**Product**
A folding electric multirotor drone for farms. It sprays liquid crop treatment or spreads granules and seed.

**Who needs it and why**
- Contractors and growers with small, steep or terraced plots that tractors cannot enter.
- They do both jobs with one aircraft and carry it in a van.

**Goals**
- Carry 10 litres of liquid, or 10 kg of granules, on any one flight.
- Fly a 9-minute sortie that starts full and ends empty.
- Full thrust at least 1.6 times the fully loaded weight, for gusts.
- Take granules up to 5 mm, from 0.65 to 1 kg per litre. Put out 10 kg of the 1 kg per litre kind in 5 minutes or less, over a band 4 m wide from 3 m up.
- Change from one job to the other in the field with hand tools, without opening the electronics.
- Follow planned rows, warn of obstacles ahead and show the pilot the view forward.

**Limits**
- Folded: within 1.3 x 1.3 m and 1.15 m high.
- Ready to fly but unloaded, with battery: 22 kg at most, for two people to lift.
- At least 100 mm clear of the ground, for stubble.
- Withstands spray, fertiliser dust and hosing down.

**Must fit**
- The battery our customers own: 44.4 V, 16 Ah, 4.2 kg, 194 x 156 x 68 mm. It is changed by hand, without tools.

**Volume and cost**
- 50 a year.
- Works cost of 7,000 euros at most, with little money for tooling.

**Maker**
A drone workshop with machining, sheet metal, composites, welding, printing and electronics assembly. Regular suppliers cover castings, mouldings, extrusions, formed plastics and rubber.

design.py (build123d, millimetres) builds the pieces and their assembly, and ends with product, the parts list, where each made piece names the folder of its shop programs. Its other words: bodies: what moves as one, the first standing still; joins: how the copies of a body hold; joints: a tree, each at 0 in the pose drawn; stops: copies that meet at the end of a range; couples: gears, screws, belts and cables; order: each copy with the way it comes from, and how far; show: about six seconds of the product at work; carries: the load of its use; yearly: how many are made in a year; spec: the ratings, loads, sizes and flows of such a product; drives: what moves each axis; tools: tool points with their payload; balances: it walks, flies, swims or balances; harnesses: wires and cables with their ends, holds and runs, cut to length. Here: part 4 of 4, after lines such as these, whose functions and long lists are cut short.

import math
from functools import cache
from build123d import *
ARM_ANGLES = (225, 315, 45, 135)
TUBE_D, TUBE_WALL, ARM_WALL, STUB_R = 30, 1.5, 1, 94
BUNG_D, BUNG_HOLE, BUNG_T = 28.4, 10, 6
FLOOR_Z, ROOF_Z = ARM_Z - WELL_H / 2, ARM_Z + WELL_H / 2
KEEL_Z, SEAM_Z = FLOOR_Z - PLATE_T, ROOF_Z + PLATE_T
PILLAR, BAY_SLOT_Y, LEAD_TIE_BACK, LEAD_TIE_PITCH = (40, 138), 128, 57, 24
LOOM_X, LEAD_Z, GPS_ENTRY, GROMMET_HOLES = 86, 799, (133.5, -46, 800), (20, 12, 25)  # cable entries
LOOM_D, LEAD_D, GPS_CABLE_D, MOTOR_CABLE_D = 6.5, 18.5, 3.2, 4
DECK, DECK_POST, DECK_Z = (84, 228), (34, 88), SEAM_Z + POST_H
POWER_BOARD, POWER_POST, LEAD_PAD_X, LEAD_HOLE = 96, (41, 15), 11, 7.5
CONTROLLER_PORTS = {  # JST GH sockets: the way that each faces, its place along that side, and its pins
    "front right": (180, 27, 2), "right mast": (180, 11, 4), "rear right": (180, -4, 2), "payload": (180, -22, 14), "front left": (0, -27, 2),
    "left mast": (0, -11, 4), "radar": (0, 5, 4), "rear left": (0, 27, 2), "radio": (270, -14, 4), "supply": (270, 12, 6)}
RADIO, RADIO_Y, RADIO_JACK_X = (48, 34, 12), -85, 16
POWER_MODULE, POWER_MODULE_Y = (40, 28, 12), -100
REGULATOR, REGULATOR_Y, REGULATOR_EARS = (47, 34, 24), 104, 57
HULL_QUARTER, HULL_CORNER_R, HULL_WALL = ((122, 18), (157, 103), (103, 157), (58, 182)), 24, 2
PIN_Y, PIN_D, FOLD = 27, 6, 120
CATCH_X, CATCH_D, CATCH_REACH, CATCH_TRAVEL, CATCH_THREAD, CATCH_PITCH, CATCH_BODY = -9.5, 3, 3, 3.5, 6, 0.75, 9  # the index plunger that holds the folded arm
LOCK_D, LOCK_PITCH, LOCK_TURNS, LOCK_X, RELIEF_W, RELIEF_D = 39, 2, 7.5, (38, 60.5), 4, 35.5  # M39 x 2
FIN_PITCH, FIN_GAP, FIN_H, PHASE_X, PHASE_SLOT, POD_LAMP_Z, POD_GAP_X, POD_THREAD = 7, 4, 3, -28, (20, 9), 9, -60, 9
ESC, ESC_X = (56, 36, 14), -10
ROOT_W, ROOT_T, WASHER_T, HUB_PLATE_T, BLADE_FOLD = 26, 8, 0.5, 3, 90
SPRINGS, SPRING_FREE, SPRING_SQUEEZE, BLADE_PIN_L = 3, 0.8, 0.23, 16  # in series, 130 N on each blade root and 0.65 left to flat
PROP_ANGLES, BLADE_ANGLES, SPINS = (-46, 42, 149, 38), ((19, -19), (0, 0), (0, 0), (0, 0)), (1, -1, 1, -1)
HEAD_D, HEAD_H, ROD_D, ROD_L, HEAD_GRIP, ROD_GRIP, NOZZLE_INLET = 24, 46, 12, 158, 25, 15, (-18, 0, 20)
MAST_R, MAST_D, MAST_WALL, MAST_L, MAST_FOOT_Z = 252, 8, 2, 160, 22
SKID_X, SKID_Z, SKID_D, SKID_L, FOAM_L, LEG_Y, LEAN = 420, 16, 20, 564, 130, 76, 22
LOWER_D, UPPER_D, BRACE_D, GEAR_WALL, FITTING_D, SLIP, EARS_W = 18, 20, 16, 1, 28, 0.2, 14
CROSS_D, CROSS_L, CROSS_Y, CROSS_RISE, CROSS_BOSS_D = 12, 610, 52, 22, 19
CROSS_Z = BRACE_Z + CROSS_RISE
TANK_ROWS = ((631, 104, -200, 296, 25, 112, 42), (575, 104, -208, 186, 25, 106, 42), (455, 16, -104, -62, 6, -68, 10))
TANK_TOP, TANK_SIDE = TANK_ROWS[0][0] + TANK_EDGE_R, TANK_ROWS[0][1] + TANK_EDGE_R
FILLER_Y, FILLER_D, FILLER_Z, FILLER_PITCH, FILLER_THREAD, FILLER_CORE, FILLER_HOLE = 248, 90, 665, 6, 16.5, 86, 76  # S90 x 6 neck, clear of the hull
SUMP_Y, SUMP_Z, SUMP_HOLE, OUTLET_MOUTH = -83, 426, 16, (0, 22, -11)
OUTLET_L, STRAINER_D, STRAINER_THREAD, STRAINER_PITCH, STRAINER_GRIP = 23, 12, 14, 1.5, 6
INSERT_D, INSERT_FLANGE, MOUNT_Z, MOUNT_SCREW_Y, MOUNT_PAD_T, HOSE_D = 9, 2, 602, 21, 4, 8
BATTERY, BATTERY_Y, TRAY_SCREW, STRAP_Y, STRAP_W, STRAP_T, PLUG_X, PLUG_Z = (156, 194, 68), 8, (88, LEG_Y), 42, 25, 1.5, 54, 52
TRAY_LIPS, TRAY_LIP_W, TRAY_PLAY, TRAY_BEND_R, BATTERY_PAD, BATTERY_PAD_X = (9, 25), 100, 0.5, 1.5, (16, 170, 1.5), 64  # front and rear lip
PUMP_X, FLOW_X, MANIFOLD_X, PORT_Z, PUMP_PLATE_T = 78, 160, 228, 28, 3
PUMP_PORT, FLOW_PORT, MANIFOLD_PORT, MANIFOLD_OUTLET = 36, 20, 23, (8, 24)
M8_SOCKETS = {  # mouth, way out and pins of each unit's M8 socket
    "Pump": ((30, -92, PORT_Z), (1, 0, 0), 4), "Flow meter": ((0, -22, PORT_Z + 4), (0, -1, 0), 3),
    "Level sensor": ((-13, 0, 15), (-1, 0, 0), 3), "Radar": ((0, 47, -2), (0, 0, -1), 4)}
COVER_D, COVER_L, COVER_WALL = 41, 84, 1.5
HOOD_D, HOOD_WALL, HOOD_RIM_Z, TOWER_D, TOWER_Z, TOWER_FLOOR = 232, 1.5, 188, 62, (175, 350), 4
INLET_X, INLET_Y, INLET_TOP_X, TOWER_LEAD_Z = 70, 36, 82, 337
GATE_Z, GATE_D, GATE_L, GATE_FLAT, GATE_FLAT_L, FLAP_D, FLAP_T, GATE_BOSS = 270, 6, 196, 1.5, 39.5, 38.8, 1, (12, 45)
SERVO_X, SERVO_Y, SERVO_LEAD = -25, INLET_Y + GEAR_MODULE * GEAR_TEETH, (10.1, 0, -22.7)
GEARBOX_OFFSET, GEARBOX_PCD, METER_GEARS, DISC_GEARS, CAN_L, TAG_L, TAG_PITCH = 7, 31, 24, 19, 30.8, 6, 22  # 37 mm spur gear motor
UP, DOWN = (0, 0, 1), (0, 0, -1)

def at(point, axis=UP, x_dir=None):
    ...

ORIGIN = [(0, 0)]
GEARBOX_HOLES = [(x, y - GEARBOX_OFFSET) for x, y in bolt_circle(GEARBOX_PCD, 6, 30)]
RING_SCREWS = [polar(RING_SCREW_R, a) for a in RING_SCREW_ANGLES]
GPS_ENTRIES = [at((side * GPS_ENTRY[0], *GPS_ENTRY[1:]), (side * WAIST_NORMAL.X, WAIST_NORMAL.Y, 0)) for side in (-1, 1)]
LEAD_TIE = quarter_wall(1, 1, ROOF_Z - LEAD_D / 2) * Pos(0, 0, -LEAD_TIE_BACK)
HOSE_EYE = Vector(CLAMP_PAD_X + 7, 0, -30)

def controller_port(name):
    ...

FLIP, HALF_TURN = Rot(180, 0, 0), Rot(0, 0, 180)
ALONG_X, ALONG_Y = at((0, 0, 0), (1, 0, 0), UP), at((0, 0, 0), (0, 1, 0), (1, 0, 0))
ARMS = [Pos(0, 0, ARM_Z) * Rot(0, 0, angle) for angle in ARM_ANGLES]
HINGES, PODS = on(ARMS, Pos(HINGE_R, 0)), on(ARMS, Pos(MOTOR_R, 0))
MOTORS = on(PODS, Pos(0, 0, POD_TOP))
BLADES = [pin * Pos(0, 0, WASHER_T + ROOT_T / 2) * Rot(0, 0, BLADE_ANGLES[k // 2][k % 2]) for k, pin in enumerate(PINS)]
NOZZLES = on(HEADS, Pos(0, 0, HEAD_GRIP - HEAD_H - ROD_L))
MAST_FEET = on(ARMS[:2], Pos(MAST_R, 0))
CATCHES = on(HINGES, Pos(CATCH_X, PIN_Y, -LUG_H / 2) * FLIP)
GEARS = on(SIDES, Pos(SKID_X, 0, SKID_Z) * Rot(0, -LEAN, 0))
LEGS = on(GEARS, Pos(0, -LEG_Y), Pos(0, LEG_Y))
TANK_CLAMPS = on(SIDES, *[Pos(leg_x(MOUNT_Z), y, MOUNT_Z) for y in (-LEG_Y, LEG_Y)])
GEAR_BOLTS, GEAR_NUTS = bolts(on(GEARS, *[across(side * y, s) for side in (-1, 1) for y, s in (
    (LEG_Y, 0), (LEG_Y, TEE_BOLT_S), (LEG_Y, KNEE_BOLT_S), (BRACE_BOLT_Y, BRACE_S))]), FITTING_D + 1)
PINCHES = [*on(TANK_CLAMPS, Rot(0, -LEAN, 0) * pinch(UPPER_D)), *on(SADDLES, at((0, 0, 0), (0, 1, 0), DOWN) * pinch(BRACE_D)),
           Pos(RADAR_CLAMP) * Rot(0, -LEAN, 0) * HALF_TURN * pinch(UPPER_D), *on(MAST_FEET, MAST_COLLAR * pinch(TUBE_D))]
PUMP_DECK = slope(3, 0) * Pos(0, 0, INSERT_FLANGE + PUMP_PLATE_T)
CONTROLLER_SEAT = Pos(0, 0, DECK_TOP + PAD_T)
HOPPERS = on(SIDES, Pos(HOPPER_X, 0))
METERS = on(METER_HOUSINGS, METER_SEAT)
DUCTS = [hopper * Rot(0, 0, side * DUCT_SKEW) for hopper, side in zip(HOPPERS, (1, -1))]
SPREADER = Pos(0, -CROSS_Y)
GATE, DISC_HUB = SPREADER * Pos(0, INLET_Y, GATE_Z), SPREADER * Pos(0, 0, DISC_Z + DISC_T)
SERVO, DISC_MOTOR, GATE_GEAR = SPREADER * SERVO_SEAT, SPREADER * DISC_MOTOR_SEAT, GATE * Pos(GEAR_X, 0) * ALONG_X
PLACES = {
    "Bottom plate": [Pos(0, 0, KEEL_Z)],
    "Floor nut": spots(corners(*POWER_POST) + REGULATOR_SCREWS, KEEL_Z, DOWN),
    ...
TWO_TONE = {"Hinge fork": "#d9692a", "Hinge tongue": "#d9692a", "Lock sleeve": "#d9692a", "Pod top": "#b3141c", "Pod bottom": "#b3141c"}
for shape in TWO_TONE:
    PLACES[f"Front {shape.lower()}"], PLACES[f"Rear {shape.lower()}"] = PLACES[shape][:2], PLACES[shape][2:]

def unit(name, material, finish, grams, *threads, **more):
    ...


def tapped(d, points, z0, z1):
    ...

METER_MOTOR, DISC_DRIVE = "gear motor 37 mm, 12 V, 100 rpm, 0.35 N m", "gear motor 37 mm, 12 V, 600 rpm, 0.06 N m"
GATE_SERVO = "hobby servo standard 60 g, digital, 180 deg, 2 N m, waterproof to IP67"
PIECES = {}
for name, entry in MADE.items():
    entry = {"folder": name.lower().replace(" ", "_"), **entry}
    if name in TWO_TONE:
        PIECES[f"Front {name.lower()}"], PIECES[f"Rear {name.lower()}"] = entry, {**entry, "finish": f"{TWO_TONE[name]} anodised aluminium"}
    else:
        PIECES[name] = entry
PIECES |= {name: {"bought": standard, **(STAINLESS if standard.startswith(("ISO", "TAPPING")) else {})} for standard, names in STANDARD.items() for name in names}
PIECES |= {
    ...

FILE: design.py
    "Flow meter": unit("turbine flow meter 0.3-6 L/min, 12 mm push-in, 5 V", "acetal (POM)", "black plastic", 40),
    "Manifold": unit("push-in manifold, 12 mm to 4 x 8 mm", "PBT", "black plastic", 30),
    "Meter motor": unit(METER_MOTOR, "steel", "zinc steel", 163, *tapped(3, GEARBOX_HOLES, 0, -3)),
    "Meter shaft": unit(METER_MOTOR, "steel", "steel", 7),
    "Meter wiper": unit("EPDM lip profile, foot 6 x 5, lip 2 x 9, 50 long", "rubber EPDM", "black rubber", 3),
    "Disc motor": unit(DISC_DRIVE, "steel", "zinc steel", 147, *tapped(3, GEARBOX_HOLES, 0, -3)),
    "Disc shaft": unit(DISC_DRIVE, "steel", "steel", 7),
    "Servo": unit(GATE_SERVO, "PA6-GF30", "grey plastic", 58.8),
    "Servo output": unit(GATE_SERVO, "brass", "brass", 1.2, *tapped(3, ORIGIN, 15.4, 10.6)),
    "Servo gear": unit("servo gear, module 1, 36 teeth, for a 25-tooth spline, stainless", "stainless steel", "stainless steel", 38),
}


# Bodies, joins and joints

def copy_name(piece, index):
    if piece in TWO_TONE:
        return f"{('Front', 'Rear')[index // 2]} {piece.lower()}-{index % 2 + 1}"
    return f"{piece}-{index + 1}"


def share(k, of, *pieces):
    """The copies that belong to the k-th of so many like sub-assemblies."""
    return [copy_name(piece, i) for piece in pieces for i in range(len(PLACES[piece]) * k // of, len(PLACES[piece]) * (k + 1) // of)]


def every(*pieces):
    return share(0, 1, *pieces)


def blades(k):
    return share(k // 2, 2, "Blade CCW" if SPINS[k] > 0 else "Blade CW")


def point(frame, local=(0, 0, 0)):
    return [round(v, 3) for v in (frame * Pos(*local)).position]


def way(frame, local=UP):
    return [round(v, 6) for v in (frame * Pos(*local)).position - frame.position]


def joined(how, piece, host):
    """Joins each copy of a piece to its own copy of the host."""
    count, hosts = len(PLACES[piece]), len(PLACES[host])
    return [[copy_name(piece, i), copy_name(host, i * hosts // count), how] for i in range(count)]


def hinge(name, parent, frame, **more):
    return {"name": name, "type": "hinge", "on": parent, "moves": name, "at": point(frame), "axis": way(frame), **more}


PLACE_OF = {copy_name(piece, i): place for piece, places in PLACES.items() for i, place in enumerate(places)}
OUT, IN, AFT, AHEAD = (1, 0, 0), (-1, 0, 0), (0, 1, 0), (0, -1, 0)
ARM_NAMES, SIDE_NAMES = ("front right", "front left", "rear left", "rear right"), ("left", "right")
STOWED_HUB, STOWED_BLADE = 125, 84  # both blades then lie back on the outer side of the arm

BODIES, JOINTS, STOPS, DRIVES = {"frame": ["Bottom plate-1"]}, [], [], []
for k, name in enumerate(ARM_NAMES):
    arm, lock, catch, rotor = (f"{name} {body}" for body in ("arm", "lock", "catch", "rotor"))
    BODIES[arm] = share(k, 4, "Hinge tongue", "Tongue screw", "Arm tube", "Pod top", "Pod bottom", "Pod bolt", "Pod screw", "Pod key screw", "Pod lamp", "Speed controller", "Motor base",
                        "Motor stator", "Motor bearing", "Motor screw", "Rod joint", "Rod head", "Head insert", "Nozzle rod", "Nozzle body", "Nozzle cap",
                        "Sleeve ring") + [f"Lead bung-{2 * k + 2}"]
    BODIES[lock], BODIES[catch] = share(k, 4, "Lock sleeve"), share(k, 4, "Catch pin")
    BODIES[rotor] = share(k, 4, "Motor bell", "Motor can", "Propeller hub", "Hub plate", "Hub screw", "Blade pin", "Blade washer", "Friction washer", "Disc spring")
    stowed = {lock: 360 * LOCK_TURNS, catch: CATCH_TRAVEL, rotor: (ARM_ANGLES[k] + STOWED_HUB - PROP_ANGLES[k]) % 360,
              **{f"{name} blade {n + 1}": side * STOWED_BLADE - BLADE_ANGLES[k][n] for n, side in enumerate((1, -1))}}
    JOINTS += [hinge(arm, "frame", HINGES[k] * Pos(0, PIN_Y), range=[0, FOLD], after=stowed, holds_by=share(k, 4, "Lock sleeve", "Hinge fork")),
               hinge(lock, arm, HINGES[k] * ALONG_X, type="screw", pitch=LOCK_PITCH, range=[0, 360 * LOCK_TURNS], holds_by=share(k, 4, "Sleeve ring", "Lock sleeve")),
               hinge(catch, "frame", CATCHES[k], type="slide", range=[0, CATCH_TRAVEL], holds_by=share(k, 4, "Catch body", "Catch pin")),
               hinge(rotor, arm, MOTORS[k])]
    STOPS += [{"joint": arm, "at": end, "between": share(k, 4, "Hinge tongue", "Hinge fork")} for end in (0, FOLD)]
    STOPS.append({"joint": lock, "at": 360 * LOCK_TURNS, "between": share(k, 4, "Lock sleeve", "Tongue screw")[:2]})
    DRIVES.append({"joint": rotor, "by": share(k, 4, "Motor stator", "Motor can"), "rated": 3.6, "peak": 6, "speed": 24000})  # with one kit on, the hover takes 2.1 N m empty and 3.2 with 10 kg aboard
    for n, folded in enumerate(BLADE_ANGLES[k]):
        BODIES[f"{name} blade {n + 1}"] = [blades(k)[n]]
        JOINTS.append(hinge(f"{name} blade {n + 1}", rotor, BLADES[2 * k + n], range=[-BLADE_FOLD - folded, BLADE_FOLD - folded],
                            holds_by=[copy_name("Friction washer", 2 * k + n), blades(k)[n]]))
for k, name in enumerate(SIDE_NAMES):
    BODIES[f"{name} meter"], BODIES[f"{name} lid"] = share(k, 2, "Meter shaft", "Meter hub", "Meter rotor", "Meter set screw"), share(k, 2, "Hopper lid", "Lid seal")
    JOINTS += [hinge(f"{name} meter", "frame", METERS[k]),
               hinge(f"{name} lid", "frame", PLACES["Hopper lid"][k], type="slide", range=[0, 40], comes_out=True, holds_by=share(k, 2, "Lid seal", "Canister"))]
    DRIVES.append({"joint": f"{name} meter", "by": share(k, 2, "Meter motor", "Meter shaft"), "rated": 0.35, "peak": 1.2, "speed": 600})
BODIES |= {"disc": [*every("Disc shaft", "Disc hub", "Spreader disc", "Disc screw"), "Set screw-1"],
           "gate": [*every("Gate shaft", "Gate flap", "Flap screw", "Gate gear"), "Set screw-2"],
           "gate servo": every("Servo output", "Servo gear", "Horn screw"), "pump": ["Pump rotor-1"], "tank cap": ["Tank cap-1"], "strainer": ["Sump strainer-1"]}
JOINTS += [hinge("disc", "frame", DISC_HUB),
           hinge("gate", "frame", GATE_GEAR, range=[0, 90]),
           hinge("gate servo", "frame", SERVO * FLIP, range=[-90, 0]),
           hinge("pump", "frame", PLACES["Pump rotor"][0] * ALONG_Y),
           hinge("tank cap", "frame", PLACES["Tank cap"][0], type="screw", pitch=FILLER_PITCH, range=[0, 720], comes_out=True),
           hinge("strainer", "frame", PLACES["Sump strainer"][0] * FLIP, type="screw", pitch=STRAINER_PITCH, range=[0, 360 * STRAINER_GRIP / STRAINER_PITCH], comes_out=True)]
DRIVES += [{"joint": "disc", "by": ["Disc motor-1", "Disc shaft-1"], "rated": 0.06, "peak": 0.22, "speed": 3600},
           {"joint": "gate servo", "by": ["Servo-1", "Servo output-1"], "rated": 0.6, "peak": 1.8, "speed": 330},  # at 5 V
           {"joint": "pump", "by": ["Pump-1", "Pump rotor-1"], "rated": 0.15, "peak": 0.3, "speed": 18000}]

JOINS = [join for how, pairs in {
    "press": (("Floor nut", "Bottom plate"), ("Roof nut", "Top plate"), ("Deck nut", "Deck"), ("Arm boot", "Lower shell"), ("Skid plug", "Skid"),
              ("End sleeve", "Skid"), ("Middle sleeve", "Skid"), ("Level seal", "Tank"),
              ("Socket insert", "Leg socket"), ("Ring insert", "Hopper ring"), ("Tie insert", "Hopper ring"), ("Tray insert", "Tank clamp"),
              ("Head insert", "Rod head"),  # inserts are knurled and melted in hot
              ("Battery plug", "Battery")),  # held by its sprung contacts and pulled by hand
    "glue": (("Arm stub", "Hinge fork"), ("Arm tube", "Hinge tongue"), ("Pod lamp", "Pod top"), ("Nozzle rod", "Rod head"), ("Nozzle body", "Nozzle rod"),
             ("Mast", "Mast foot"), ("Satellite receiver", "Mast"), ("Gasket", "Lower shell"), ("Canister", "Hopper ring"), ("Funnel", "Hopper ring"),
             ("Neck collar", "Funnel"), ("Meter housing", "Neck collar"), ("Lid seal", "Hopper lid"), ("Canopy hatch", "Canopy"), ("Battery pad", "Battery plate"),
             ("Speed controller", "Pod bottom"),  # by heat-conducting tape
             ("Power module", "Bottom plate"), ("Damping pad", "Deck"), ("Flight controller", "Damping pad"), ("Radio", "Deck")),  # by mounting tape
    "weld": (("Tank insert", "Tank"), ("Tank outlet", "Tank")),  # spin-welded
    "clamp": (("Tank clamp", "Upper leg"), ("Saddle", "Brace")),
    "tie": (("Battery strap", "Battery"), ("Battery strap", "Battery plate")),  # closed by hook and loop
}.items() for pair in pairs for join in joined(how, *pair)]
JOINS += [["Mast foot-1", "Arm stub-1", "clamp"], ["Mast foot-2", "Arm stub-2", "clamp"], ["Radar bracket-1", "Upper leg-1", "clamp"]]
JOINS += [[bung, host, "press"] for k in range(4) for bung, host in zip(share(k, 4, "Lead bung"), share(k, 4, "Arm stub", "Arm tube"))]
JOINS += [[ring, host, "press"] for ring, *hosts in zip(every("Duct ring"), every("Feed duct") * 2, every("Meter housing") + every("Spreader hood") * 2) for host in hosts]


# Order of assembly

def put(copies, source=UP, travel=60, **more):
    return [{"put": [copies] if isinstance(copies, str) else copies, "from": list(source), "travel": travel, **more}]


def lead(copy, *moves):
    return [{"put": [copy], "path": [list(move) for move in moves]}]


def fit(copies, travel=40, local=UP):
    """Each copy comes along its own axis; those that come the same way share a step."""
    ways = {}
    for copy in copies:
        ways.setdefault(tuple(way(PLACE_OF[copy], local)), []).append(copy)
    return [step for source, alike in ways.items() for step in put(alike, source, travel)]


def stretch(copies):
    """Rings of rubber or foam are worked into their grooves."""
    return [{"put": copies, "in_place": "wound"}]


def group(name, *steps):
    return [{"group": name, "steps": sum(steps, [])}]


def pinched(*numbers):
    washers = [f"Pinch washer-{n + more}" for n in numbers for more in (0, len(PINCHES))]
    return fit(washers, 10) + fit([f"Pinch bolt-{n}" for n in numbers], 25) + fit([f"Pinch nut-{n}" for n in numbers], 10)


def socket_steps(k):
    return [*group(f"socket {k + 1}", put(share(k, 4, "Leg socket")), fit(share(k, 4, "Socket insert")), stretch(share(k, 4, "Socket ring"))),
            *put(f"@socket {k + 1}", way(LEGS[k], DOWN), 100)]


def gear_steps(k):
    name, leg_up, aft, ahead = f"{SIDE_NAMES[k]} landing gear", way(GEARS[k]), way(GEARS[k], AFT), way(GEARS[k], AHEAD)
    own, clamps = slice(len(GEAR_BOLTS) * k // 2, len(GEAR_BOLTS) * (k + 1) // 2), (2 * k + 1, 2 * k + 2)

    def from_both_ends(piece, travel):
        first, second = share(k, 2, piece)
        return put(first, ahead, travel) + put(second, aft, travel)

    return [*group(f"{SIDE_NAMES[k]} knees", put(share(k, 2, "Brace")), put(share(k, 2, "Saddle"), aft, 140), from_both_ends("Knee", 50)),
            *[step for n in clamps for step in group(f"tank clamp {n}", put(f"Tank clamp-{n}"), fit([f"Tray insert-{n}"]))],
            *group(name, put(share(k, 2, "Skid")), put(share(k, 2, "Middle sleeve"), aft, SKID_L), from_both_ends("Skid tee", SKID_L / 2),
                   from_both_ends("End sleeve", 150), from_both_ends("Skid plug", 20), put(share(k, 2, "Lower leg"), leg_up), put(f"@{SIDE_NAMES[k]} knees", leg_up),
                   put(share(k, 2, "Upper leg"), leg_up), fit(every("Leg bolt")[own]), fit(every("Leg nut")[own], 10),
                   put("Radar bracket-1", leg_up, 300) + pinched(7) if k == 0 else [], *[put(f"@tank clamp {n}", leg_up, 220) for n in clamps], pinched(*clamps, 5 + k)),
            *put(f"@{name}", way(GEARS[k], DOWN), 70)]


def stub_steps(k):
    name, out, inward = f"{ARM_NAMES[k]} stub", way(ARMS[k], OUT), way(ARMS[k], IN)
    return [*group(name, put(share(k, 4, "Hinge fork")), put(share(k, 4, "Arm stub"), inward), fit(share(k, 4, "Fork screw")), put(f"Lead bung-{2 * k + 1}", inward),
                   put(share(k, 2, "Mast foot"), inward, 200) + pinched(8 + k) if k < 2 else []),
            *put(f"@{name}", out, 140)]


def arm_steps(k):
    name, out = ARM_NAMES[k], way(ARMS[k], OUT)

    def mine(*pieces):
        return share(k, 4, *pieces)

    return [*group(f"{name} motor pod", put(mine("Pod top")), fit(mine("Pod lamp"), 12, DOWN),
                   put(mine("Motor base", "Motor stator", "Motor bearing", "Motor can", "Motor bell")), fit(mine("Motor screw"))),
            *group(f"{name} pod floor", put(mine("Pod bottom")), put(mine("Speed controller"))),
            *put(mine("Hinge tongue"), out), *fit(mine("Hinge pin", "Hinge nut")), *fit(mine("Catch body", "Catch pin")), *stretch(mine("Sleeve ring")),
            *put(mine("Lock sleeve"), out), *put(mine("Arm tube"), out), *fit(mine("Tongue screw")), *put(f"Lead bung-{2 * k + 2}", out),
            *put(f"@{name} pod floor", DOWN), *put(f"@{name} motor pod"), *fit(mine("Pod key screw", "Pod bolt", "Pod screw")), *put(mine("Rod joint"), DOWN),
            *group(f"{name} rod head", put(mine("Rod head")), put(mine("Head insert"))), *put(f"@{name} rod head", DOWN),
            *put(mine("Nozzle rod"), DOWN), *put(mine("Nozzle body", "Nozzle cap"), DOWN)]


def propeller_steps(k):
    name = f"{ARM_NAMES[k]} propeller"
    return [*group(name, *[put(copies) for copies in (share(k, 4, "Propeller hub"), share(k, 4, "Blade washer"), blades(k), share(k, 4, "Friction washer"),
                                                       *[share(k, 4, "Disc spring")[n::SPRINGS] for n in range(SPRINGS)], share(k, 4, "Hub plate"), share(k, 4, "Blade pin"))]),
            *put(f"@{name}"), *fit(share(k, 4, "Hub screw"))]


def hopper_steps(k):
    name, shaft_side, motor_side = SIDE_NAMES[k], way(METERS[k]), way(METERS[k], DOWN)

    def mine(*pieces):
        return share(k, 2, *pieces)

    return [*group(f"{name} meter drive", put(mine("Meter motor", "Meter shaft")), put(mine("Meter plate"), shaft_side), fit(share(k, 3, "Gearbox screw")),
                   put(mine("Meter hub"), shaft_side), put(mine("Meter rotor"), shaft_side), fit(mine("Meter set screw"), 20)),
            *group(f"{name} metering unit", put(mine("Meter housing")), stretch([f"Duct ring-{k + 1}"]), put(mine("Meter wiper"), motor_side),
                   put(f"@{name} meter drive", motor_side, 70), put(mine("Motor cover"), motor_side, 70), fit(mine("Meter screw"), 100),
                   fit([f"Motor grommet-{k + 1}"]), put(mine("Neck collar"))),
            *group(f"{name} hopper", put(mine("Hopper ring")), fit(mine("Ring insert", "Tie insert")), put(mine("Funnel"), UP, 220), put(mine("Canister")),
                   put(f"@{name} metering unit", DOWN)),
            *group(f"{name} lid and seal", put(mine("Hopper lid")), stretch(mine("Lid seal"))),
            *lead(mine("Feed duct")[0], (0, 0, 20), way(DUCTS[k], (40, 0, 20)), way(DUCTS[k], (120, 0, 100)), way(HOPPERS[k], (300, 0, 0))),
            *lead(f"@{name} hopper", (0, 0, 20), way(HOPPERS[k], (120, 0, 0)), (0, 0, 320)), *put(f"@{name} lid and seal"),
            *[lead(screw, (0, 0, -70), way(HOPPERS[k], (0, math.copysign(250, y), 0)))[0] for screw, (_, y) in zip(mine("Ring screw"), RING_SCREWS)]]


ORDER = sum([
    put("Bottom plate-1"), fit(every("Floor nut")), put(every("Clamp base")), fit(every("Base screw")), put("Lower shell-1", DOWN, 100), put(every("Pillar")),
    fit(every("Belly screw")), fit(every("Loom grommet", "Lead grommet", "Arm boot", "Service plug")), fit(every("Mast grommet"), 12),
    *[lead(jack, way(PLACE_OF[jack], (0, 0, -28)), (0, 0, 70)) for jack in every("Aerial socket")], fit(every("Aerial nut")),
    group("nose", put(every("Camera", "Headlamp")), put("Panel gasket-1", AHEAD), put("Camera panel-1", AHEAD), fit(every("Camera screw"))), put("@nose", AHEAD), fit(every("Panel screw")),
    *[socket_steps(k) for k in range(4)], fit(every("Socket screw")),
    gear_steps(0), gear_steps(1), fit(every("Leg bolt")[len(GEAR_BOLTS):]), fit(every("Leg nut")[len(GEAR_BOLTS):], 10),
    fit(share(0, 3, "Standoff")), put("Power board-1"), fit(share(0, 3, "Standoff screw")),
    put(every("Regulator", "Power module")), fit(every("Regulator screw")),
    group("battery tray", put("Battery plate-1"), put(every("Battery pad"))), put("@battery tray", DOWN), fit(every("Tray screw")),
    put("Radar-1", AHEAD), fit(every("Radar screw"), 15),
    *[stub_steps(k) for k in range(4)], put(every("Clamp cap")), fit(every("Stub key screw")),
    group("roof", put("Top plate-1"), fit(every("Roof nut"))), put("@roof"), fit(every("Clamp bolt"), 70),
    *[arm_steps(k) for k in range(4)], put(every("Mast")), put(every("Satellite receiver")),
    put(every("Cross rod"), OUT, CROSS_L + 20), fit(every("Rod screw")),
    group("deck and nuts", put("Deck-1"), fit(every("Deck nut"))),
    fit(share(1, 3, "Standoff")), put("@deck and nuts"), fit(share(1, 3, "Standoff screw")), put(every("Damping pad", "Radio")), put("Flight controller-1"),
    fit(share(2, 3, "Standoff")), put("Payload board-1"), fit(share(2, 3, "Standoff screw")),
    group("canopy and hatch", put("Canopy-1"), put("Canopy hatch-1")),
    put("Gasket-1"), put("@canopy and hatch", UP, 220), fit(every("Sealing washer")), fit(every("Canopy screw")),
    # The spraying kit and the spreading kit each go onto the closed airframe, and either comes off when the other is flown
    group("sprayer", put("Tank-1"), fit(every("Tank insert")), put("Tank outlet-1", DOWN), put("Sump strainer-1", DOWN), fit(every("Level sensor", "Level seal"), 70),
          fit(every("Pump plate")), fit(every("Plate screw")), fit(every("Pump", "Pump rotor")),
          *[lead(copy, way(PUMP_DECK, (22, 0, 0)), way(PUMP_DECK, (0, 0, 60))) for copy in every("Flow meter", "Manifold")],  # each is pushed onto its hose, then screwed down
          fit(every("Pump screw"))),
    put("@sprayer", AFT, 400), fit(every("Tank screw"), 15), put("Tank cap-1", UP, 20, lead=FILLER_PITCH, at=[0, FILLER_Y, FILLER_Z]),
    group("disc and hub", put("Disc hub-1"), put("Spreader disc-1", DOWN), fit(every("Disc screw"))),
    group("disc drive", put(every("Disc motor", "Disc shaft"))),
    group("spreader", put("Spreader hood-1"), put("@disc drive", UP, 200), fit(share(2, 3, "Gearbox screw")), fit(["Motor grommet-3"], 12),
          put("Gate gear-1", AFT, 100), put("Gate shaft-1", IN, GATE_L + 10), fit(["Set screw-2"], 10),
          fit(every("Servo", "Servo output")), fit(every("Servo screw"), 15), lead("Servo gear-1", (-6, 0, 0), (0, 60, 0)), fit(every("Horn screw"), 15),
          *[lead(f"Gate flap-{k + 1}", (0, 0, 22), (side * (INLET_TOP_X - INLET_X), 0, 30), (0, 0, 40)) for k, side in enumerate((1, -1))],
          fit(every("Flap screw"), 90), put("Spreader guard-1", DOWN, 90), fit(every("Guard screw")), put("@disc and hub", DOWN), fit(["Set screw-1"], 10),
          put("Gear cover-1", AFT, 80), fit(every("Cover screw")), stretch(share(1, 2, "Duct ring")), put("Spreader hanger-1"), fit(every("Hanger screw"))),
    put("@spreader", DOWN), fit(every("Hanger bolt")),
    *[lead(nut, way(PLACE_OF[nut], (0, 0, 10)), (0, 0, 15), (0, -300, 0)) for nut in every("Hanger nut")],
    hopper_steps(0), hopper_steps(1), put("Tie strap-1", UP, 200), fit(every("Tie screw")),
    *[propeller_steps(k) for k in range(4)],
    fit(every("Aerial"), 15), lead("Battery-1", (0, 0, TRAY_LIPS[0] - 1), (0, -340, 0)), [{"put": every("Battery strap"), "in_place": "threaded"}], put("Battery plug-1", AFT, 30),
], [])

#
# Rails: 44.4 V, about 100 A in the hover with one kit and 10 kg aboard, 55 A empty and 270 A for seconds at full throttle: battery (400 A), anti-spark plug
#        (the main switch; 180 A, 400 A peak), 25 mm2 lead, power board (laid out for the peak), and an XT90 and AWG10 for each arm's 25 to 67 A.
#        12 V, 6 A: regulator on a 5 A fuse, to the payload board, which makes 5 V, 2 A for servo and flow meter behind a fuse of their own.
#        5 V, 3 A: power module on a 2 A fuse, to the flight controller, which feeds radio, camera, radar and both satellite receivers.
# Rotor motors and pod lamps: an 80 A speed controller in each pod, on the arm's lead; the radio's stop command takes their throttle away.
# Pump: its own driver on a 3 A fuse. Flow meter and float switch: inputs of the flight controller. All three: right loom, then sprayer loom.
# Meter motors and disc motor: current-limited bridges of the payload board, each on a resetting fuse, right and left loom; the flight
# controller reads their currents and backs a stalled one off. Gate servo and radar: left loom. Every plug outside the hull is sealed.
# The plugs that a kit leaves open are capped. The nozzle hoses pull out of their push-in fittings, and their ties are releasable.

BATTERY_VOLTS, ROTOR_AMPS, ROTOR_PEAK_AMPS, PHASE_AMPS = 44.4, 25, 67, 38
TAPS = {"PUMP_V": ("J5", 180, 3, 1.4), "MODULE_V": ("J6", 270, 2, 0.3), "REGULATOR_V": ("J7", 90, 5, 0.8)}  # socket, bearing, fuse, amps
BRIDGES = ("RIGHT", "LEFT", "DISC")
LINK_PINS = ("LEVEL", "FLOW", "PUMP", "SERVO", *[f"{motor}_{signal}" for motor in reversed(BRIDGES) for signal in ("AMPS", "BACK", "RUN")], "GND")
RIGHT_PINS = ("RIGHT_A", "RIGHT_B", "PUMP", "GND", "+5V", "FLOW", "GND", "LEVEL", "GND")
LEFT_PINS = ("LEFT_A", "LEFT_B", "DISC_A", "DISC_B", "SERVO", "+5V", "GND")
CAN_PINS, VIDEO_PINS = ("VCC", "CAN_H", "CAN_L", "GND"), ("VCC", "VIDEO", "GND")
PAYLOAD_INLET_X, PAYLOAD_LINK_X = 19, -18


def end(copy, by, frame, **more):
    return {"on": copy, "by": by, "at": point(frame), "out": way(frame), "row": way(frame, OUT), **more}


def tail(copy, local, out, row, by="lead", **more):
    """Where wires leave a unit, in the unit's own coordinates."""
    return end(copy, by, PLACE_OF[copy] * at(local, out, row), **more)


def controller(port, **more):
    return end("Flight controller-1", f"JST GH {CONTROLLER_PORTS[port][2]}", CONTROLLER_SEAT * controller_port(port), after="Flight controller-1", keyed="label", **more)


def header(board, reference, **more):
    return {"board": f"{board} board-1", "ref": reference, **more}


def breakout(frame, local, along):
    return {"at": point(frame, local), "along": way(frame, along)}


def tie(copy, frame, local, along, **more):
    return {"tie": copy, **breakout(frame, local, along), **more}


def grommet(copy, along=UP):
    return {"by": copy, **breakout(PLACE_OF[copy], (0, 0, -HULL_WALL / 2), along)}


def leg_tie(k, station, bundle_d):
    return tie(f"Upper leg-{k + 1}", LEGS[k], (0, (-1) ** k * (UPPER_D + bundle_d) / 2, station), DOWN)


def wires(nets, first, second, gauge, amps=0.1, start=1, other_start=1):
    colours = {"GND": "black", "VM": "red", "VCC": "red", "VBAT": "red", "+5V": "red", "+12V": "red", **dict.fromkeys(TAPS, "red")}
    size = gauge if isinstance(gauge, str) else f"AWG{gauge}"
    return [[net, f"{first}.{start + k}", f"{second}.{other_start + k}", f"{size} silicone {colours.get(net, ('white', 'yellow', 'blue')[k % 3])}", amps]
            for k, net in enumerate(nets)]


def harness(name, after, ends, runs, holds=None, **more):
    return {"name": name.capitalize(), "after": after, "ends": ends, "holds": holds or {}, "runs": runs, **more}


def arm_harnesses(k):
    name, arm, pod, esc, port = ARM_NAMES[k], ARMS[k], PODS[k], f"Speed controller-{k + 1}", CONTROLLER_SEAT * controller_port(ARM_NAMES[k])
    return [
        harness(f"{name} arm lead", f"@{name} pod floor",
                {"power": header("Power", f"J{k + 1}"), "signal": controller(name), "esc": tail(esc, (-ESC[0] / 2, 0, 9), IN, AFT)},
                [["power", 38, "y"], {"via": ["signal", 115 if k == 3 else 95, point(port, (0, 0, 22)), "y"], "cover": "twisted"},
                 sleeved("y", 19, "stub", 550, point(HINGES[k], (-60, 0, 0)), point(HINGES[k], (80, 0, 0)), "arm", 42, "esc")],
                {"y": breakout(arm, (STUB_R + 10, 0, 0), OUT),
                 **{hold: {"by": bung, **breakout(PLACE_OF[bung], (0, 0, BUNG_T / 2), UP)} for hold, bung in zip(("stub", "arm"), share(k, 4, "Lead bung"))}},
                wires=wires(("GND", "VBAT"), "power", "esc", 10, ROTOR_AMPS) + wires((f"THROTTLE{k + 1}", "GND"), "signal", "esc", 26, other_start=3)),
        harness(f"{name} motor leads", f"@{name} pod floor",
                {"esc": tail(esc, (16, 0, ESC[2]), UP, AFT, "solder"), "motor": tail(f"Motor base-{k + 1}", (PHASE_X, 0, 0), DOWN, AFT)},
                [["esc", 78, point(pod, (4, 15, 7)), point(pod, (-12, 22, 7)), point(pod, (-25, 12, 8)), "motor"]], wires=wires([f"{phase}{k + 1}" for phase in "UVW"], "esc", "motor", 12, PHASE_AMPS)),
        harness(f"{name} lamp leads", f"@{name} pod floor",
                {"esc": tail(esc, (0, -10, ESC[2]), UP, AFT), "lamp": tail(f"Pod lamp-{k + 1}", (0, 0, 0), DOWN, AFT, "solder", pitch=2.5)},
                [["esc", 75, point(pod, (4, -24, 6)), point(pod, (20, -10, 9)), "lamp"]], wires=wires((f"LAMP{k + 1}", "GND"), "esc", "lamp", 28, 0.02))]


def motor_lead(name, copy, gears, nets, seal, plug, via):
    """A gear motor's cable, from its tags through a grommet to a sealed plug."""
    tags = tail(copy, (0, -GEARBOX_OFFSET, -gears - CAN_L - TAG_L), DOWN, OUT, "solder", pitch=TAG_PITCH)
    return harness(f"{name} motor lead", copy, {"tags": tags, "plug": plug}, [["tags", *via, "plug"]], {"wall": {**grommet(seal), "after": seal}},
                   cables=[{"kind": "2x0.34 cable", "d": MOTOR_CABLE_D, "from": "tags", "to": "plug",
                            "cores": [[net, str(n), str(n), colour, 0.6] for n, (net, colour) in enumerate(zip(nets, ("brown", "blue")), 1)]}])


def meter_plug(k, out, mate):
    return tail(f"Motor cover-{k + 1}", (0, COVER_D / 2 - GEARBOX_OFFSET + 7.5, -55), out, OUT, "Superseal 2", mates=mate, fitted_in_place=True, after="Tie strap-1")


def meter_lead(k):
    name = SIDE_NAMES[k]
    return motor_lead(f"{name} meter", f"Meter motor-{k + 1}", METER_GEARS, (LEFT_PINS, RIGHT_PINS)[k][:2], f"Motor grommet-{k + 1}",
                      meter_plug(k, DOWN, f"{name.capitalize()} loom.meter"), [21, "wall", 105, point(METERS[k], (0, 7, -COVER_L - 36))])


def aerial_lead(k, via, holds=None):
    jack = tail("Radio-1", ((1 - 2 * k) * RADIO_JACK_X, -RADIO[1] / 2, 7), AHEAD, OUT, "SMA")
    return harness(f"{('front', 'rear')[k]} aerial lead", "Flight controller-1", {"a": tail(f"Aerial socket-{k + 1}", (0, 0, -10), DOWN, OUT), "b": jack},
                   [["a", *via, "b"]], holds, cables=[{"kind": "RG178 coax", "d": 1.8, "from": "a", "to": "b"}])


def taped(x, y):
    return {"by": "tape", "on": "Top plate-1", **breakout(Location(), (x, y, SEAM_Z + 1), AHEAD)}


def m8_plug(name):
    mouth, out, pins = M8_SOCKETS[name]
    return tail(f"{name}-1", mouth, out, None, f"M8 {pins}", keyed="label")


def sprayer_plug(out, mate, copy):
    """The plug pair on the rear right leg, where the spraying kit parts from the airframe."""
    return end(copy, "push-pull 9", LEGS[2] * at((0, UPPER_D / 2 + 7, 546), out, OUT), mates=mate, fitted_in_place=True, after="Tank cap-1")


def servo_plug(out, mate):
    return tail("Servo-1", (-18, -17.5, -20), out, UP, "Superseal 3", mates=mate, after="Tie strap-1")


def disc_plug(out, mate):
    return tail("Spreader hanger-1", (0, 82, TOWER_Z[1] - 6.5), out, OUT, "Superseal 2", mates=mate, fitted_in_place=True, after="Tie strap-1")


def mast_cable(k):
    name, side, foot, entry = f"{('right', 'left')[k]} mast", 2 * k - 1, MAST_FEET[k], GPS_ENTRIES[k]
    beside = -(MAST_D + GPS_CABLE_D) / 2 - 0.1
    return harness(f"{name} cable", "Satellite receiver-2", {"gps": tail(f"Satellite receiver-{k + 1}", (-14, 0, 2), DOWN, AFT), "fc": controller(name, fitted_in_place=True)},
                   [["gps", 47, "high", 66, "low", 190, point(foot, (-35, side * 35, 22)), "wall", 135, [side * 68, -18, 806], [side * 54, -11, 833], "fc"]],
                   {"high": tie(f"Mast-{k + 1}", foot, (beside, 0, 140), DOWN), "low": tie(f"Mast-{k + 1}", foot, (beside, 0, 75), DOWN), "wall": grommet(f"Mast grommet-{k + 1}", DOWN)},
                   cables=[{"kind": "4x0.08 twisted cable", "d": GPS_CABLE_D, "from": "gps", "to": "fc",
                            "cores": [[net, str(n), str(n), colour, 0.15] for n, (net, colour) in enumerate(zip(CAN_PINS, ("red", "yellow", "blue", "black")), 1)]}])


def hose(name, after, first, second, d, via, holds=None):
    return harness(name, after, {"a": first, "b": second}, [["a", *via, "b"]], holds, cables=[{"kind": f"grey PU hose {d}x{d * 2 // 3}", "d": d, "from": "a", "to": "b"}])


def nozzle_hose(k):
    arm, side, front, under = ARMS[k], 1 if k in (1, 2) else -1, k < 2, -(TUBE_D + HOSE_D) / 2
    holds = {"stub": tie(f"Arm stub-{k + 1}", arm, (290, 0, under - 1), OUT), "arm": tie(f"Arm tube-{k + 1}", arm * Rot(35, 0, 0), (535, 0, under), OUT),
             "rod": tie(f"Nozzle rod-{k + 1}", NOZZLES[k], (-(ROD_D + HOSE_D) / 2, 0, 95), DOWN)}
    to_stub = [380, [side * 135, 166, 570]]
    if front:
        for name, leg in zip(("rear", "front"), (1, 0) if side > 0 else (2, 3)):
            holds[name] = {"by": f"Tank clamp-{leg + 1}", **breakout(TANK_CLAMPS[leg], HOSE_EYE, (0, -side, 0))}
        to_stub = [170, "rear", 153, "front", 292, [side * 140, -135, 630]]
    x, y = MANIFOLD_OUTLET
    return hose(f"{ARM_NAMES[k]} hose", "Tank cap-1", tail("Manifold-1", (-x if front else x, side * y, PORT_Z), (0, side, 0), OUT, "fitting"),
                tail(f"Nozzle body-{k + 1}", NOZZLE_INLET, UP, OUT, "fitting"), HOSE_D,
                [*to_stub, point(arm, (238, 0, -62)), "stub", 266, point(arm, (400, 0, -58)), "arm", 256, point(arm, (595, 4, -30)), point(arm, (670, 0, -36)), "rod", 77], holds)


def deck_port(copy, x):
    return tail(copy, (x, 0, PORT_Z), (x, 0, 0), AFT, "fitting")


def sleeved(*via):
    return {"via": list(via), "cover": "braid"}


BODY = Location()
HARNESSES = [
    harness("battery lead", "Regulator screw-1",
            {"plug": tail("Battery-1", (PLUG_X, BATTERY[1] / 2 + 24, PLUG_Z), AFT, OUT, "XT90",
                          drawn="Battery plug-1", amps=180, mm2=25, fitted_in_place=True),
             "plus": header("Power", "J8"), "minus": header("Power", "J9")},
            [["plus", 88, [LEAD_PAD_X, 14, 802], "y"], ["minus", 96, "y"], sleeved("y", 60.5, "edge", 58.5, "wall", 220, [92, 226, 752], "plug")],
            {"y": breakout(LEAD_TIE, (6, 0, -60), UP), "edge": tie("Top plate-1", LEAD_TIE, (0, 0, 0), UP, after="@roof"), "wall": grommet("Lead grommet-1")},
            wires=wires(["VBAT"], "plug", "plus", "25 mm2", 4 * ROTOR_AMPS, 2) + wires(["GND"], "plug", "minus", "25 mm2", 4 * ROTOR_AMPS)),
    harness("regulator inlet", "Regulator screw-1", {"a": header("Power", "J7"), "b": tail("Regulator-1", (-REGULATOR[0] / 2, -10, 14), IN, UP)},
            [["a", 70, [-20, 76, 782], [-38, 84, 783], "b"]], wires=wires(("GND", "REGULATOR_V"), "a", "b", 18, 0.8)),
    harness("module inlet", "Regulator screw-1", {"a": header("Power", "J6"), "b": tail("Power module-1", (-POWER_MODULE[0] / 2, 4, 7), IN, UP)},
            [["a", 70, [-18, -76, 779], [-35, -86, 777], "b"]], wires=wires(("GND", "MODULE_V"), "a", "b", 18, 0.3)),
    harness("regulator outlet", "Payload board-1", {"a": header("Payload", "J1"), "b": tail("Regulator-1", (16, REGULATOR[1] / 2, 16), AFT, OUT)},
            [["a", 70, [18, 133, ROOF_Z], "b"]], wires=wires(("GND", "+12V"), "a", "b", 18, 2.5)),
    harness("module outlet", "Flight controller-1", {"a": controller("supply"), "b": tail("Power module-1", (12, POWER_MODULE[1] / 2, 7), AFT, OUT)},
            [["a", 85, [12, -49, DECK_Z], [12, -68, 795], "b"]], wires=wires(("VCC", "VCC", "VOLTAGE", "ALERT", "GND", "GND"), "a", "b", 26, 0.9)),
    harness("radio lead", "Flight controller-1", {"a": controller("radio"), "b": tail("Radio-1", (-4, RADIO[1] / 2, 7), AFT, OUT, "JST GH 4")},
            [{"via": ["a", 32, "b"], "cover": "twisted"}], wires=wires(("VCC", "TX", "RX", "GND"), "a", "b", 26, 0.8)),
    harness("camera lead", "Flight controller-1", {"a": tail("Camera-1", (0, 6, -16), DOWN, OUT), "b": tail("Radio-1", (0, -RADIO[1] / 2, 7), AHEAD, OUT, "JST GH 3")},
            [{"via": ["a", 105, [0, -135, 785], [0, -BAY_SLOT_Y, ROOF_Z], "b"], "cover": "twisted"}], wires=wires(VIDEO_PINS, "a", "b", 26, 0.4)),
    harness("payload link", "Payload board-1", {"a": controller("payload"), "b": header("Payload", "J2")},
            [["a", 55, [-44, 32, 838], [-30, 42, 838], "b"]], wires=wires(LINK_PINS, "a", "b", 28, 0.01)),
    harness("right loom", "Payload board-1",
            {"board": header("Payload", "J3", fitted_in_place=True), "power": header("Power", "J5", fitted_in_place=True),
             "meter": meter_plug(1, UP, "Right meter motor lead.plug"), "sprayer": sprayer_plug(UP, "Sprayer loom.plug", "Upper leg-3")},
            [sleeved("board", 160, [-58, 70, 835], [-62, 25, 826], [-82, 4, 795], "belly"), ["power", 41, "belly"], sleeved("belly", 22, "wall", 18, "fan"),
             sleeved("fan", 135, "front", 110, [-215, -47, 622], "meter"),
             sleeved("fan", 135, "high", 85, point(LEGS[2], (0, 19, 632)), "low", 19, "sprayer")],
            {"belly": breakout(BODY, (-LOOM_X, 0, 755), DOWN), "wall": grommet("Loom grommet-2"), "fan": breakout(BODY, (-LOOM_X, 0, 715), DOWN),
             "front": leg_tie(3, 680, 4), "high": leg_tie(2, 680, 6.4), "low": leg_tie(2, 598, 6.4)},
            wires=wires(RIGHT_PINS[:2], "board", "meter", 22, 0.5) + wires(("GND", "PUMP_V"), "power", "sprayer", 20, 1.4)
            + wires(RIGHT_PINS[2:], "board", "sprayer", 26, 0.02, 3, 3)),
    harness("sprayer loom", "Pump screw-1",
            {"plug": sprayer_plug(DOWN, "Right loom.sprayer", "Upper leg-3"), "pump": m8_plug("Pump"), "flow": m8_plug("Flow meter"), "level": m8_plug("Level sensor")},
            [sleeved("plug", 135, "deck"), sleeved("deck", 58, "pump"), sleeved("deck", 88, "flow"),
             sleeved("deck", 120, point(PUMP_DECK, (110, -118, 48)), "motor", 150, point(PUMP_DECK, (45, -32, 48)), "sump", 115, [-14, -108, 420], "level")],
            {"deck": breakout(PUMP_DECK, (165, -132, 22), AFT), "motor": tie("Pump-1", PLACE_OF["Pump-1"], (0, -82, PORT_Z + 23.6), AFT),
             "sump": tie("Tank outlet-1", PLACE_OF["Tank outlet-1"], (-9, 17, OUTLET_MOUTH[2]), AHEAD)},
            wires=wires(("GND", "PUMP_V"), "plug", "pump", 20, 1.4) + wires(RIGHT_PINS[2:4], "plug", "pump", 26, 0.01, 3, 3)
            + wires(RIGHT_PINS[4:7], "plug", "flow", 26, 0.02, 5) + wires(RIGHT_PINS[7:], "plug", "level", 26, 0.01, 8)),
    harness("left loom", "Payload board-1",
            {"board": header("Payload", "J4", fitted_in_place=True), "fc": controller("radar", fitted_in_place=True), "meter": meter_plug(0, UP, "Left meter motor lead.plug"),
             "disc": disc_plug(AFT, "Disc motor lead.plug"), "servo": servo_plug(IN, "Servo lead.plug"), "radar": m8_plug("Radar")},
            [sleeved("board", 160, [60, 72, 835], [70, 30, 828], [82, 4, 795], "belly"), {"via": ["fc", 115, [56, 2, 830], [76, 0, 795], "belly"], "cover": "twisted"},
             sleeved("belly", 22, "wall", 18, "fan"), sleeved("high", 110, [215, 47, 622], "meter"),
             sleeved("fan", 135, "front", 160, [215, -56, 605], [262, -72, 584], "radar"),
             sleeved("fan", 135, "high", 123, point(LEGS[1], (0, -19, 632)), "low", 111, "knee", 95, "outer", 101, "inner", 65, "hood"),
             sleeved("hood", 90, "servo"), sleeved("hood", 65, "disc")],
            {"belly": breakout(BODY, (LOOM_X, 0, 755), DOWN), "wall": grommet("Loom grommet-1"), "fan": breakout(BODY, (LOOM_X, 0, 715), DOWN), "front": leg_tie(0, 680, 4),
             "high": leg_tie(1, 680, 5.6), "low": leg_tie(1, 560, 5.6), "knee": leg_tie(1, 450, 5.6), "outer": tie("Cross rod-2", BODY, (200, CROSS_Y, CROSS_Z + 8.8), IN),
             "inner": tie("Cross rod-2", BODY, (100, CROSS_Y, CROSS_Z + 8.8), IN), "hood": breakout(BODY, (48, 74, 354), (-0.8, 0.3, -0.5))},
            wires=wires(LEFT_PINS[:2], "board", "meter", 22, 0.5) + wires(LEFT_PINS[2:4], "board", "disc", 22, 0.6, 3)
            + wires(LEFT_PINS[4:], "board", "servo", 22, 0.8, 5) + wires(CAN_PINS, "fc", "radar", 26, 0.4)),
    harness("servo lead", "Servo screw-1", {"case": tail("Servo-1", SERVO_LEAD, OUT, AFT), "plug": servo_plug(OUT, "Left loom.servo")},
            [{"via": ["case", 48, point(SERVO, (25, -9, -21)), "plug"], "cover": "twisted"}], wires=wires(LEFT_PINS[4:], "case", "plug", 22, 0.8)),
    motor_lead("disc", "Disc motor-1", DISC_GEARS, LEFT_PINS[2:4], "Motor grommet-3", disc_plug(AHEAD, "Left loom.disc"),
               [125, point(SPREADER, (0, 0, TOWER_LEAD_Z - 20)), "wall", 34]),
    meter_lead(0), meter_lead(1),
    aerial_lead(0, [130, [54, -126, 785], [30, -120, 800], [RADIO_JACK_X, -BAY_SLOT_Y - 2, ROOF_Z]]),
    aerial_lead(1, [225, [-54, 126, 785], [-24, 120, 798], [-20, BAY_SLOT_Y, ROOF_Z], [-50, 120, 830], "rear", 122, "front", 135, [-50, -125, 830]],
                {"rear": taped(-100, 60), "front": taped(-100, -60)}),
    *[lead_set for k in range(4) for lead_set in arm_harnesses(k)], mast_cable(0), mast_cable(1),
    hose("suction hose", "Pump-1", tail("Tank outlet-1", OUTLET_MOUTH, AFT, OUT, "fitting"), deck_port("Pump-1", -PUMP_PORT), 12, [61]),
    hose("pressure hose", "Flow meter-1", deck_port("Pump-1", PUMP_PORT), deck_port("Flow meter-1", -FLOW_PORT), 12, [26]),
    hose("manifold hose", "Manifold-1", deck_port("Flow meter-1", FLOW_PORT), deck_port("Manifold-1", -MANIFOLD_PORT), 12, [25]),
    *[nozzle_hose(k) for k in range(4)],
]



def each_arm(joint, value):
    return {f"{name} {joint}": value for name in ARM_NAMES}


def flying(turns):
    return {f"{name} rotor": spin * 360 * turns for name, spin in zip(ARM_NAMES, SPINS)}


STOWED = {name: value for joint in JOINTS for name, value in joint.get("after", {}).items()}
SHOW = [{"move": STOWED, "seconds": 0.6},
        {"move": each_arm("arm", FOLD), "seconds": 0.9},
        {"move": each_arm("catch", 0), "seconds": 0.2},
        {"move": each_arm("catch", CATCH_TRAVEL), "seconds": 0.2},
        {"move": each_arm("arm", 0), "seconds": 0.9},
        {"move": {**dict.fromkeys(STOWED, 0), **{f"{ARM_NAMES[0]} blade {n + 1}": -folded for n, folded in enumerate(BLADE_ANGLES[0])}}, "seconds": 0.6},
        {"move": {**flying(2), "pump": 720, "disc": 360, "gate servo": -90}, "seconds": 1.2, "steady": True},
        {"move": {**flying(6), "pump": 2160, "disc": 1440, "left meter": 360, "right meter": 360}, "seconds": 2, "steady": True}]

product = {
    "name": "Agricultural spraying and spreading quadcopter",
    "yearly": 50,
    "pieces": PIECES,
    "bodies": BODIES,
    "joins": JOINS,
    "joints": JOINTS,
    "stops": STOPS,
    "couples": [{"follows": "gate", "drive": "gate servo", "ratio": -1, "between": ["Gate gear-1", "Servo gear-1"]}],
    "drives": DRIVES,
    "tools": [{"on": "Tank-1", "at": [0, 0, TANK_ROWS[1][0]], "payload_kg": 10}],
    "carries": [{"on": ["Tank-1"], "newtons": 100}, {"on": every("Funnel"), "newtons": 165}],  # 10 kg fly, in tank or hoppers; the mounts bear hoppers filled to the brim
    "balances": True,
    "harnesses": HARNESSES,
    "order": ORDER,
    "show": SHOW,
    "spec": {"grams": 19000,  # an estimate, empty, with battery and either kit
             "volts": BATTERY_VOLTS, "watts": 4400, "run_hours": 0.15,  # 4400 W full and 2500 W empty: a sortie takes 520 of the pack's 710 Wh
             "flows": [{"of": "water", "in": [0, FILLER_Y, TANK_TOP], "out": point(PLACE_OF["Tank outlet-1"] * Pos(0, -2), OUTLET_MOUTH), "bore": 6},
                       {"of": "water", "bar": 3, "in": point(PLACE_OF["Manifold-1"], (2 - MANIFOLD_PORT, 0, PORT_Z)),
                        "out": point(PLACE_OF["Manifold-1"] * Pos(0, -2), (*MANIFOLD_OUTLET, PORT_Z)), "bore": 4}]},
}
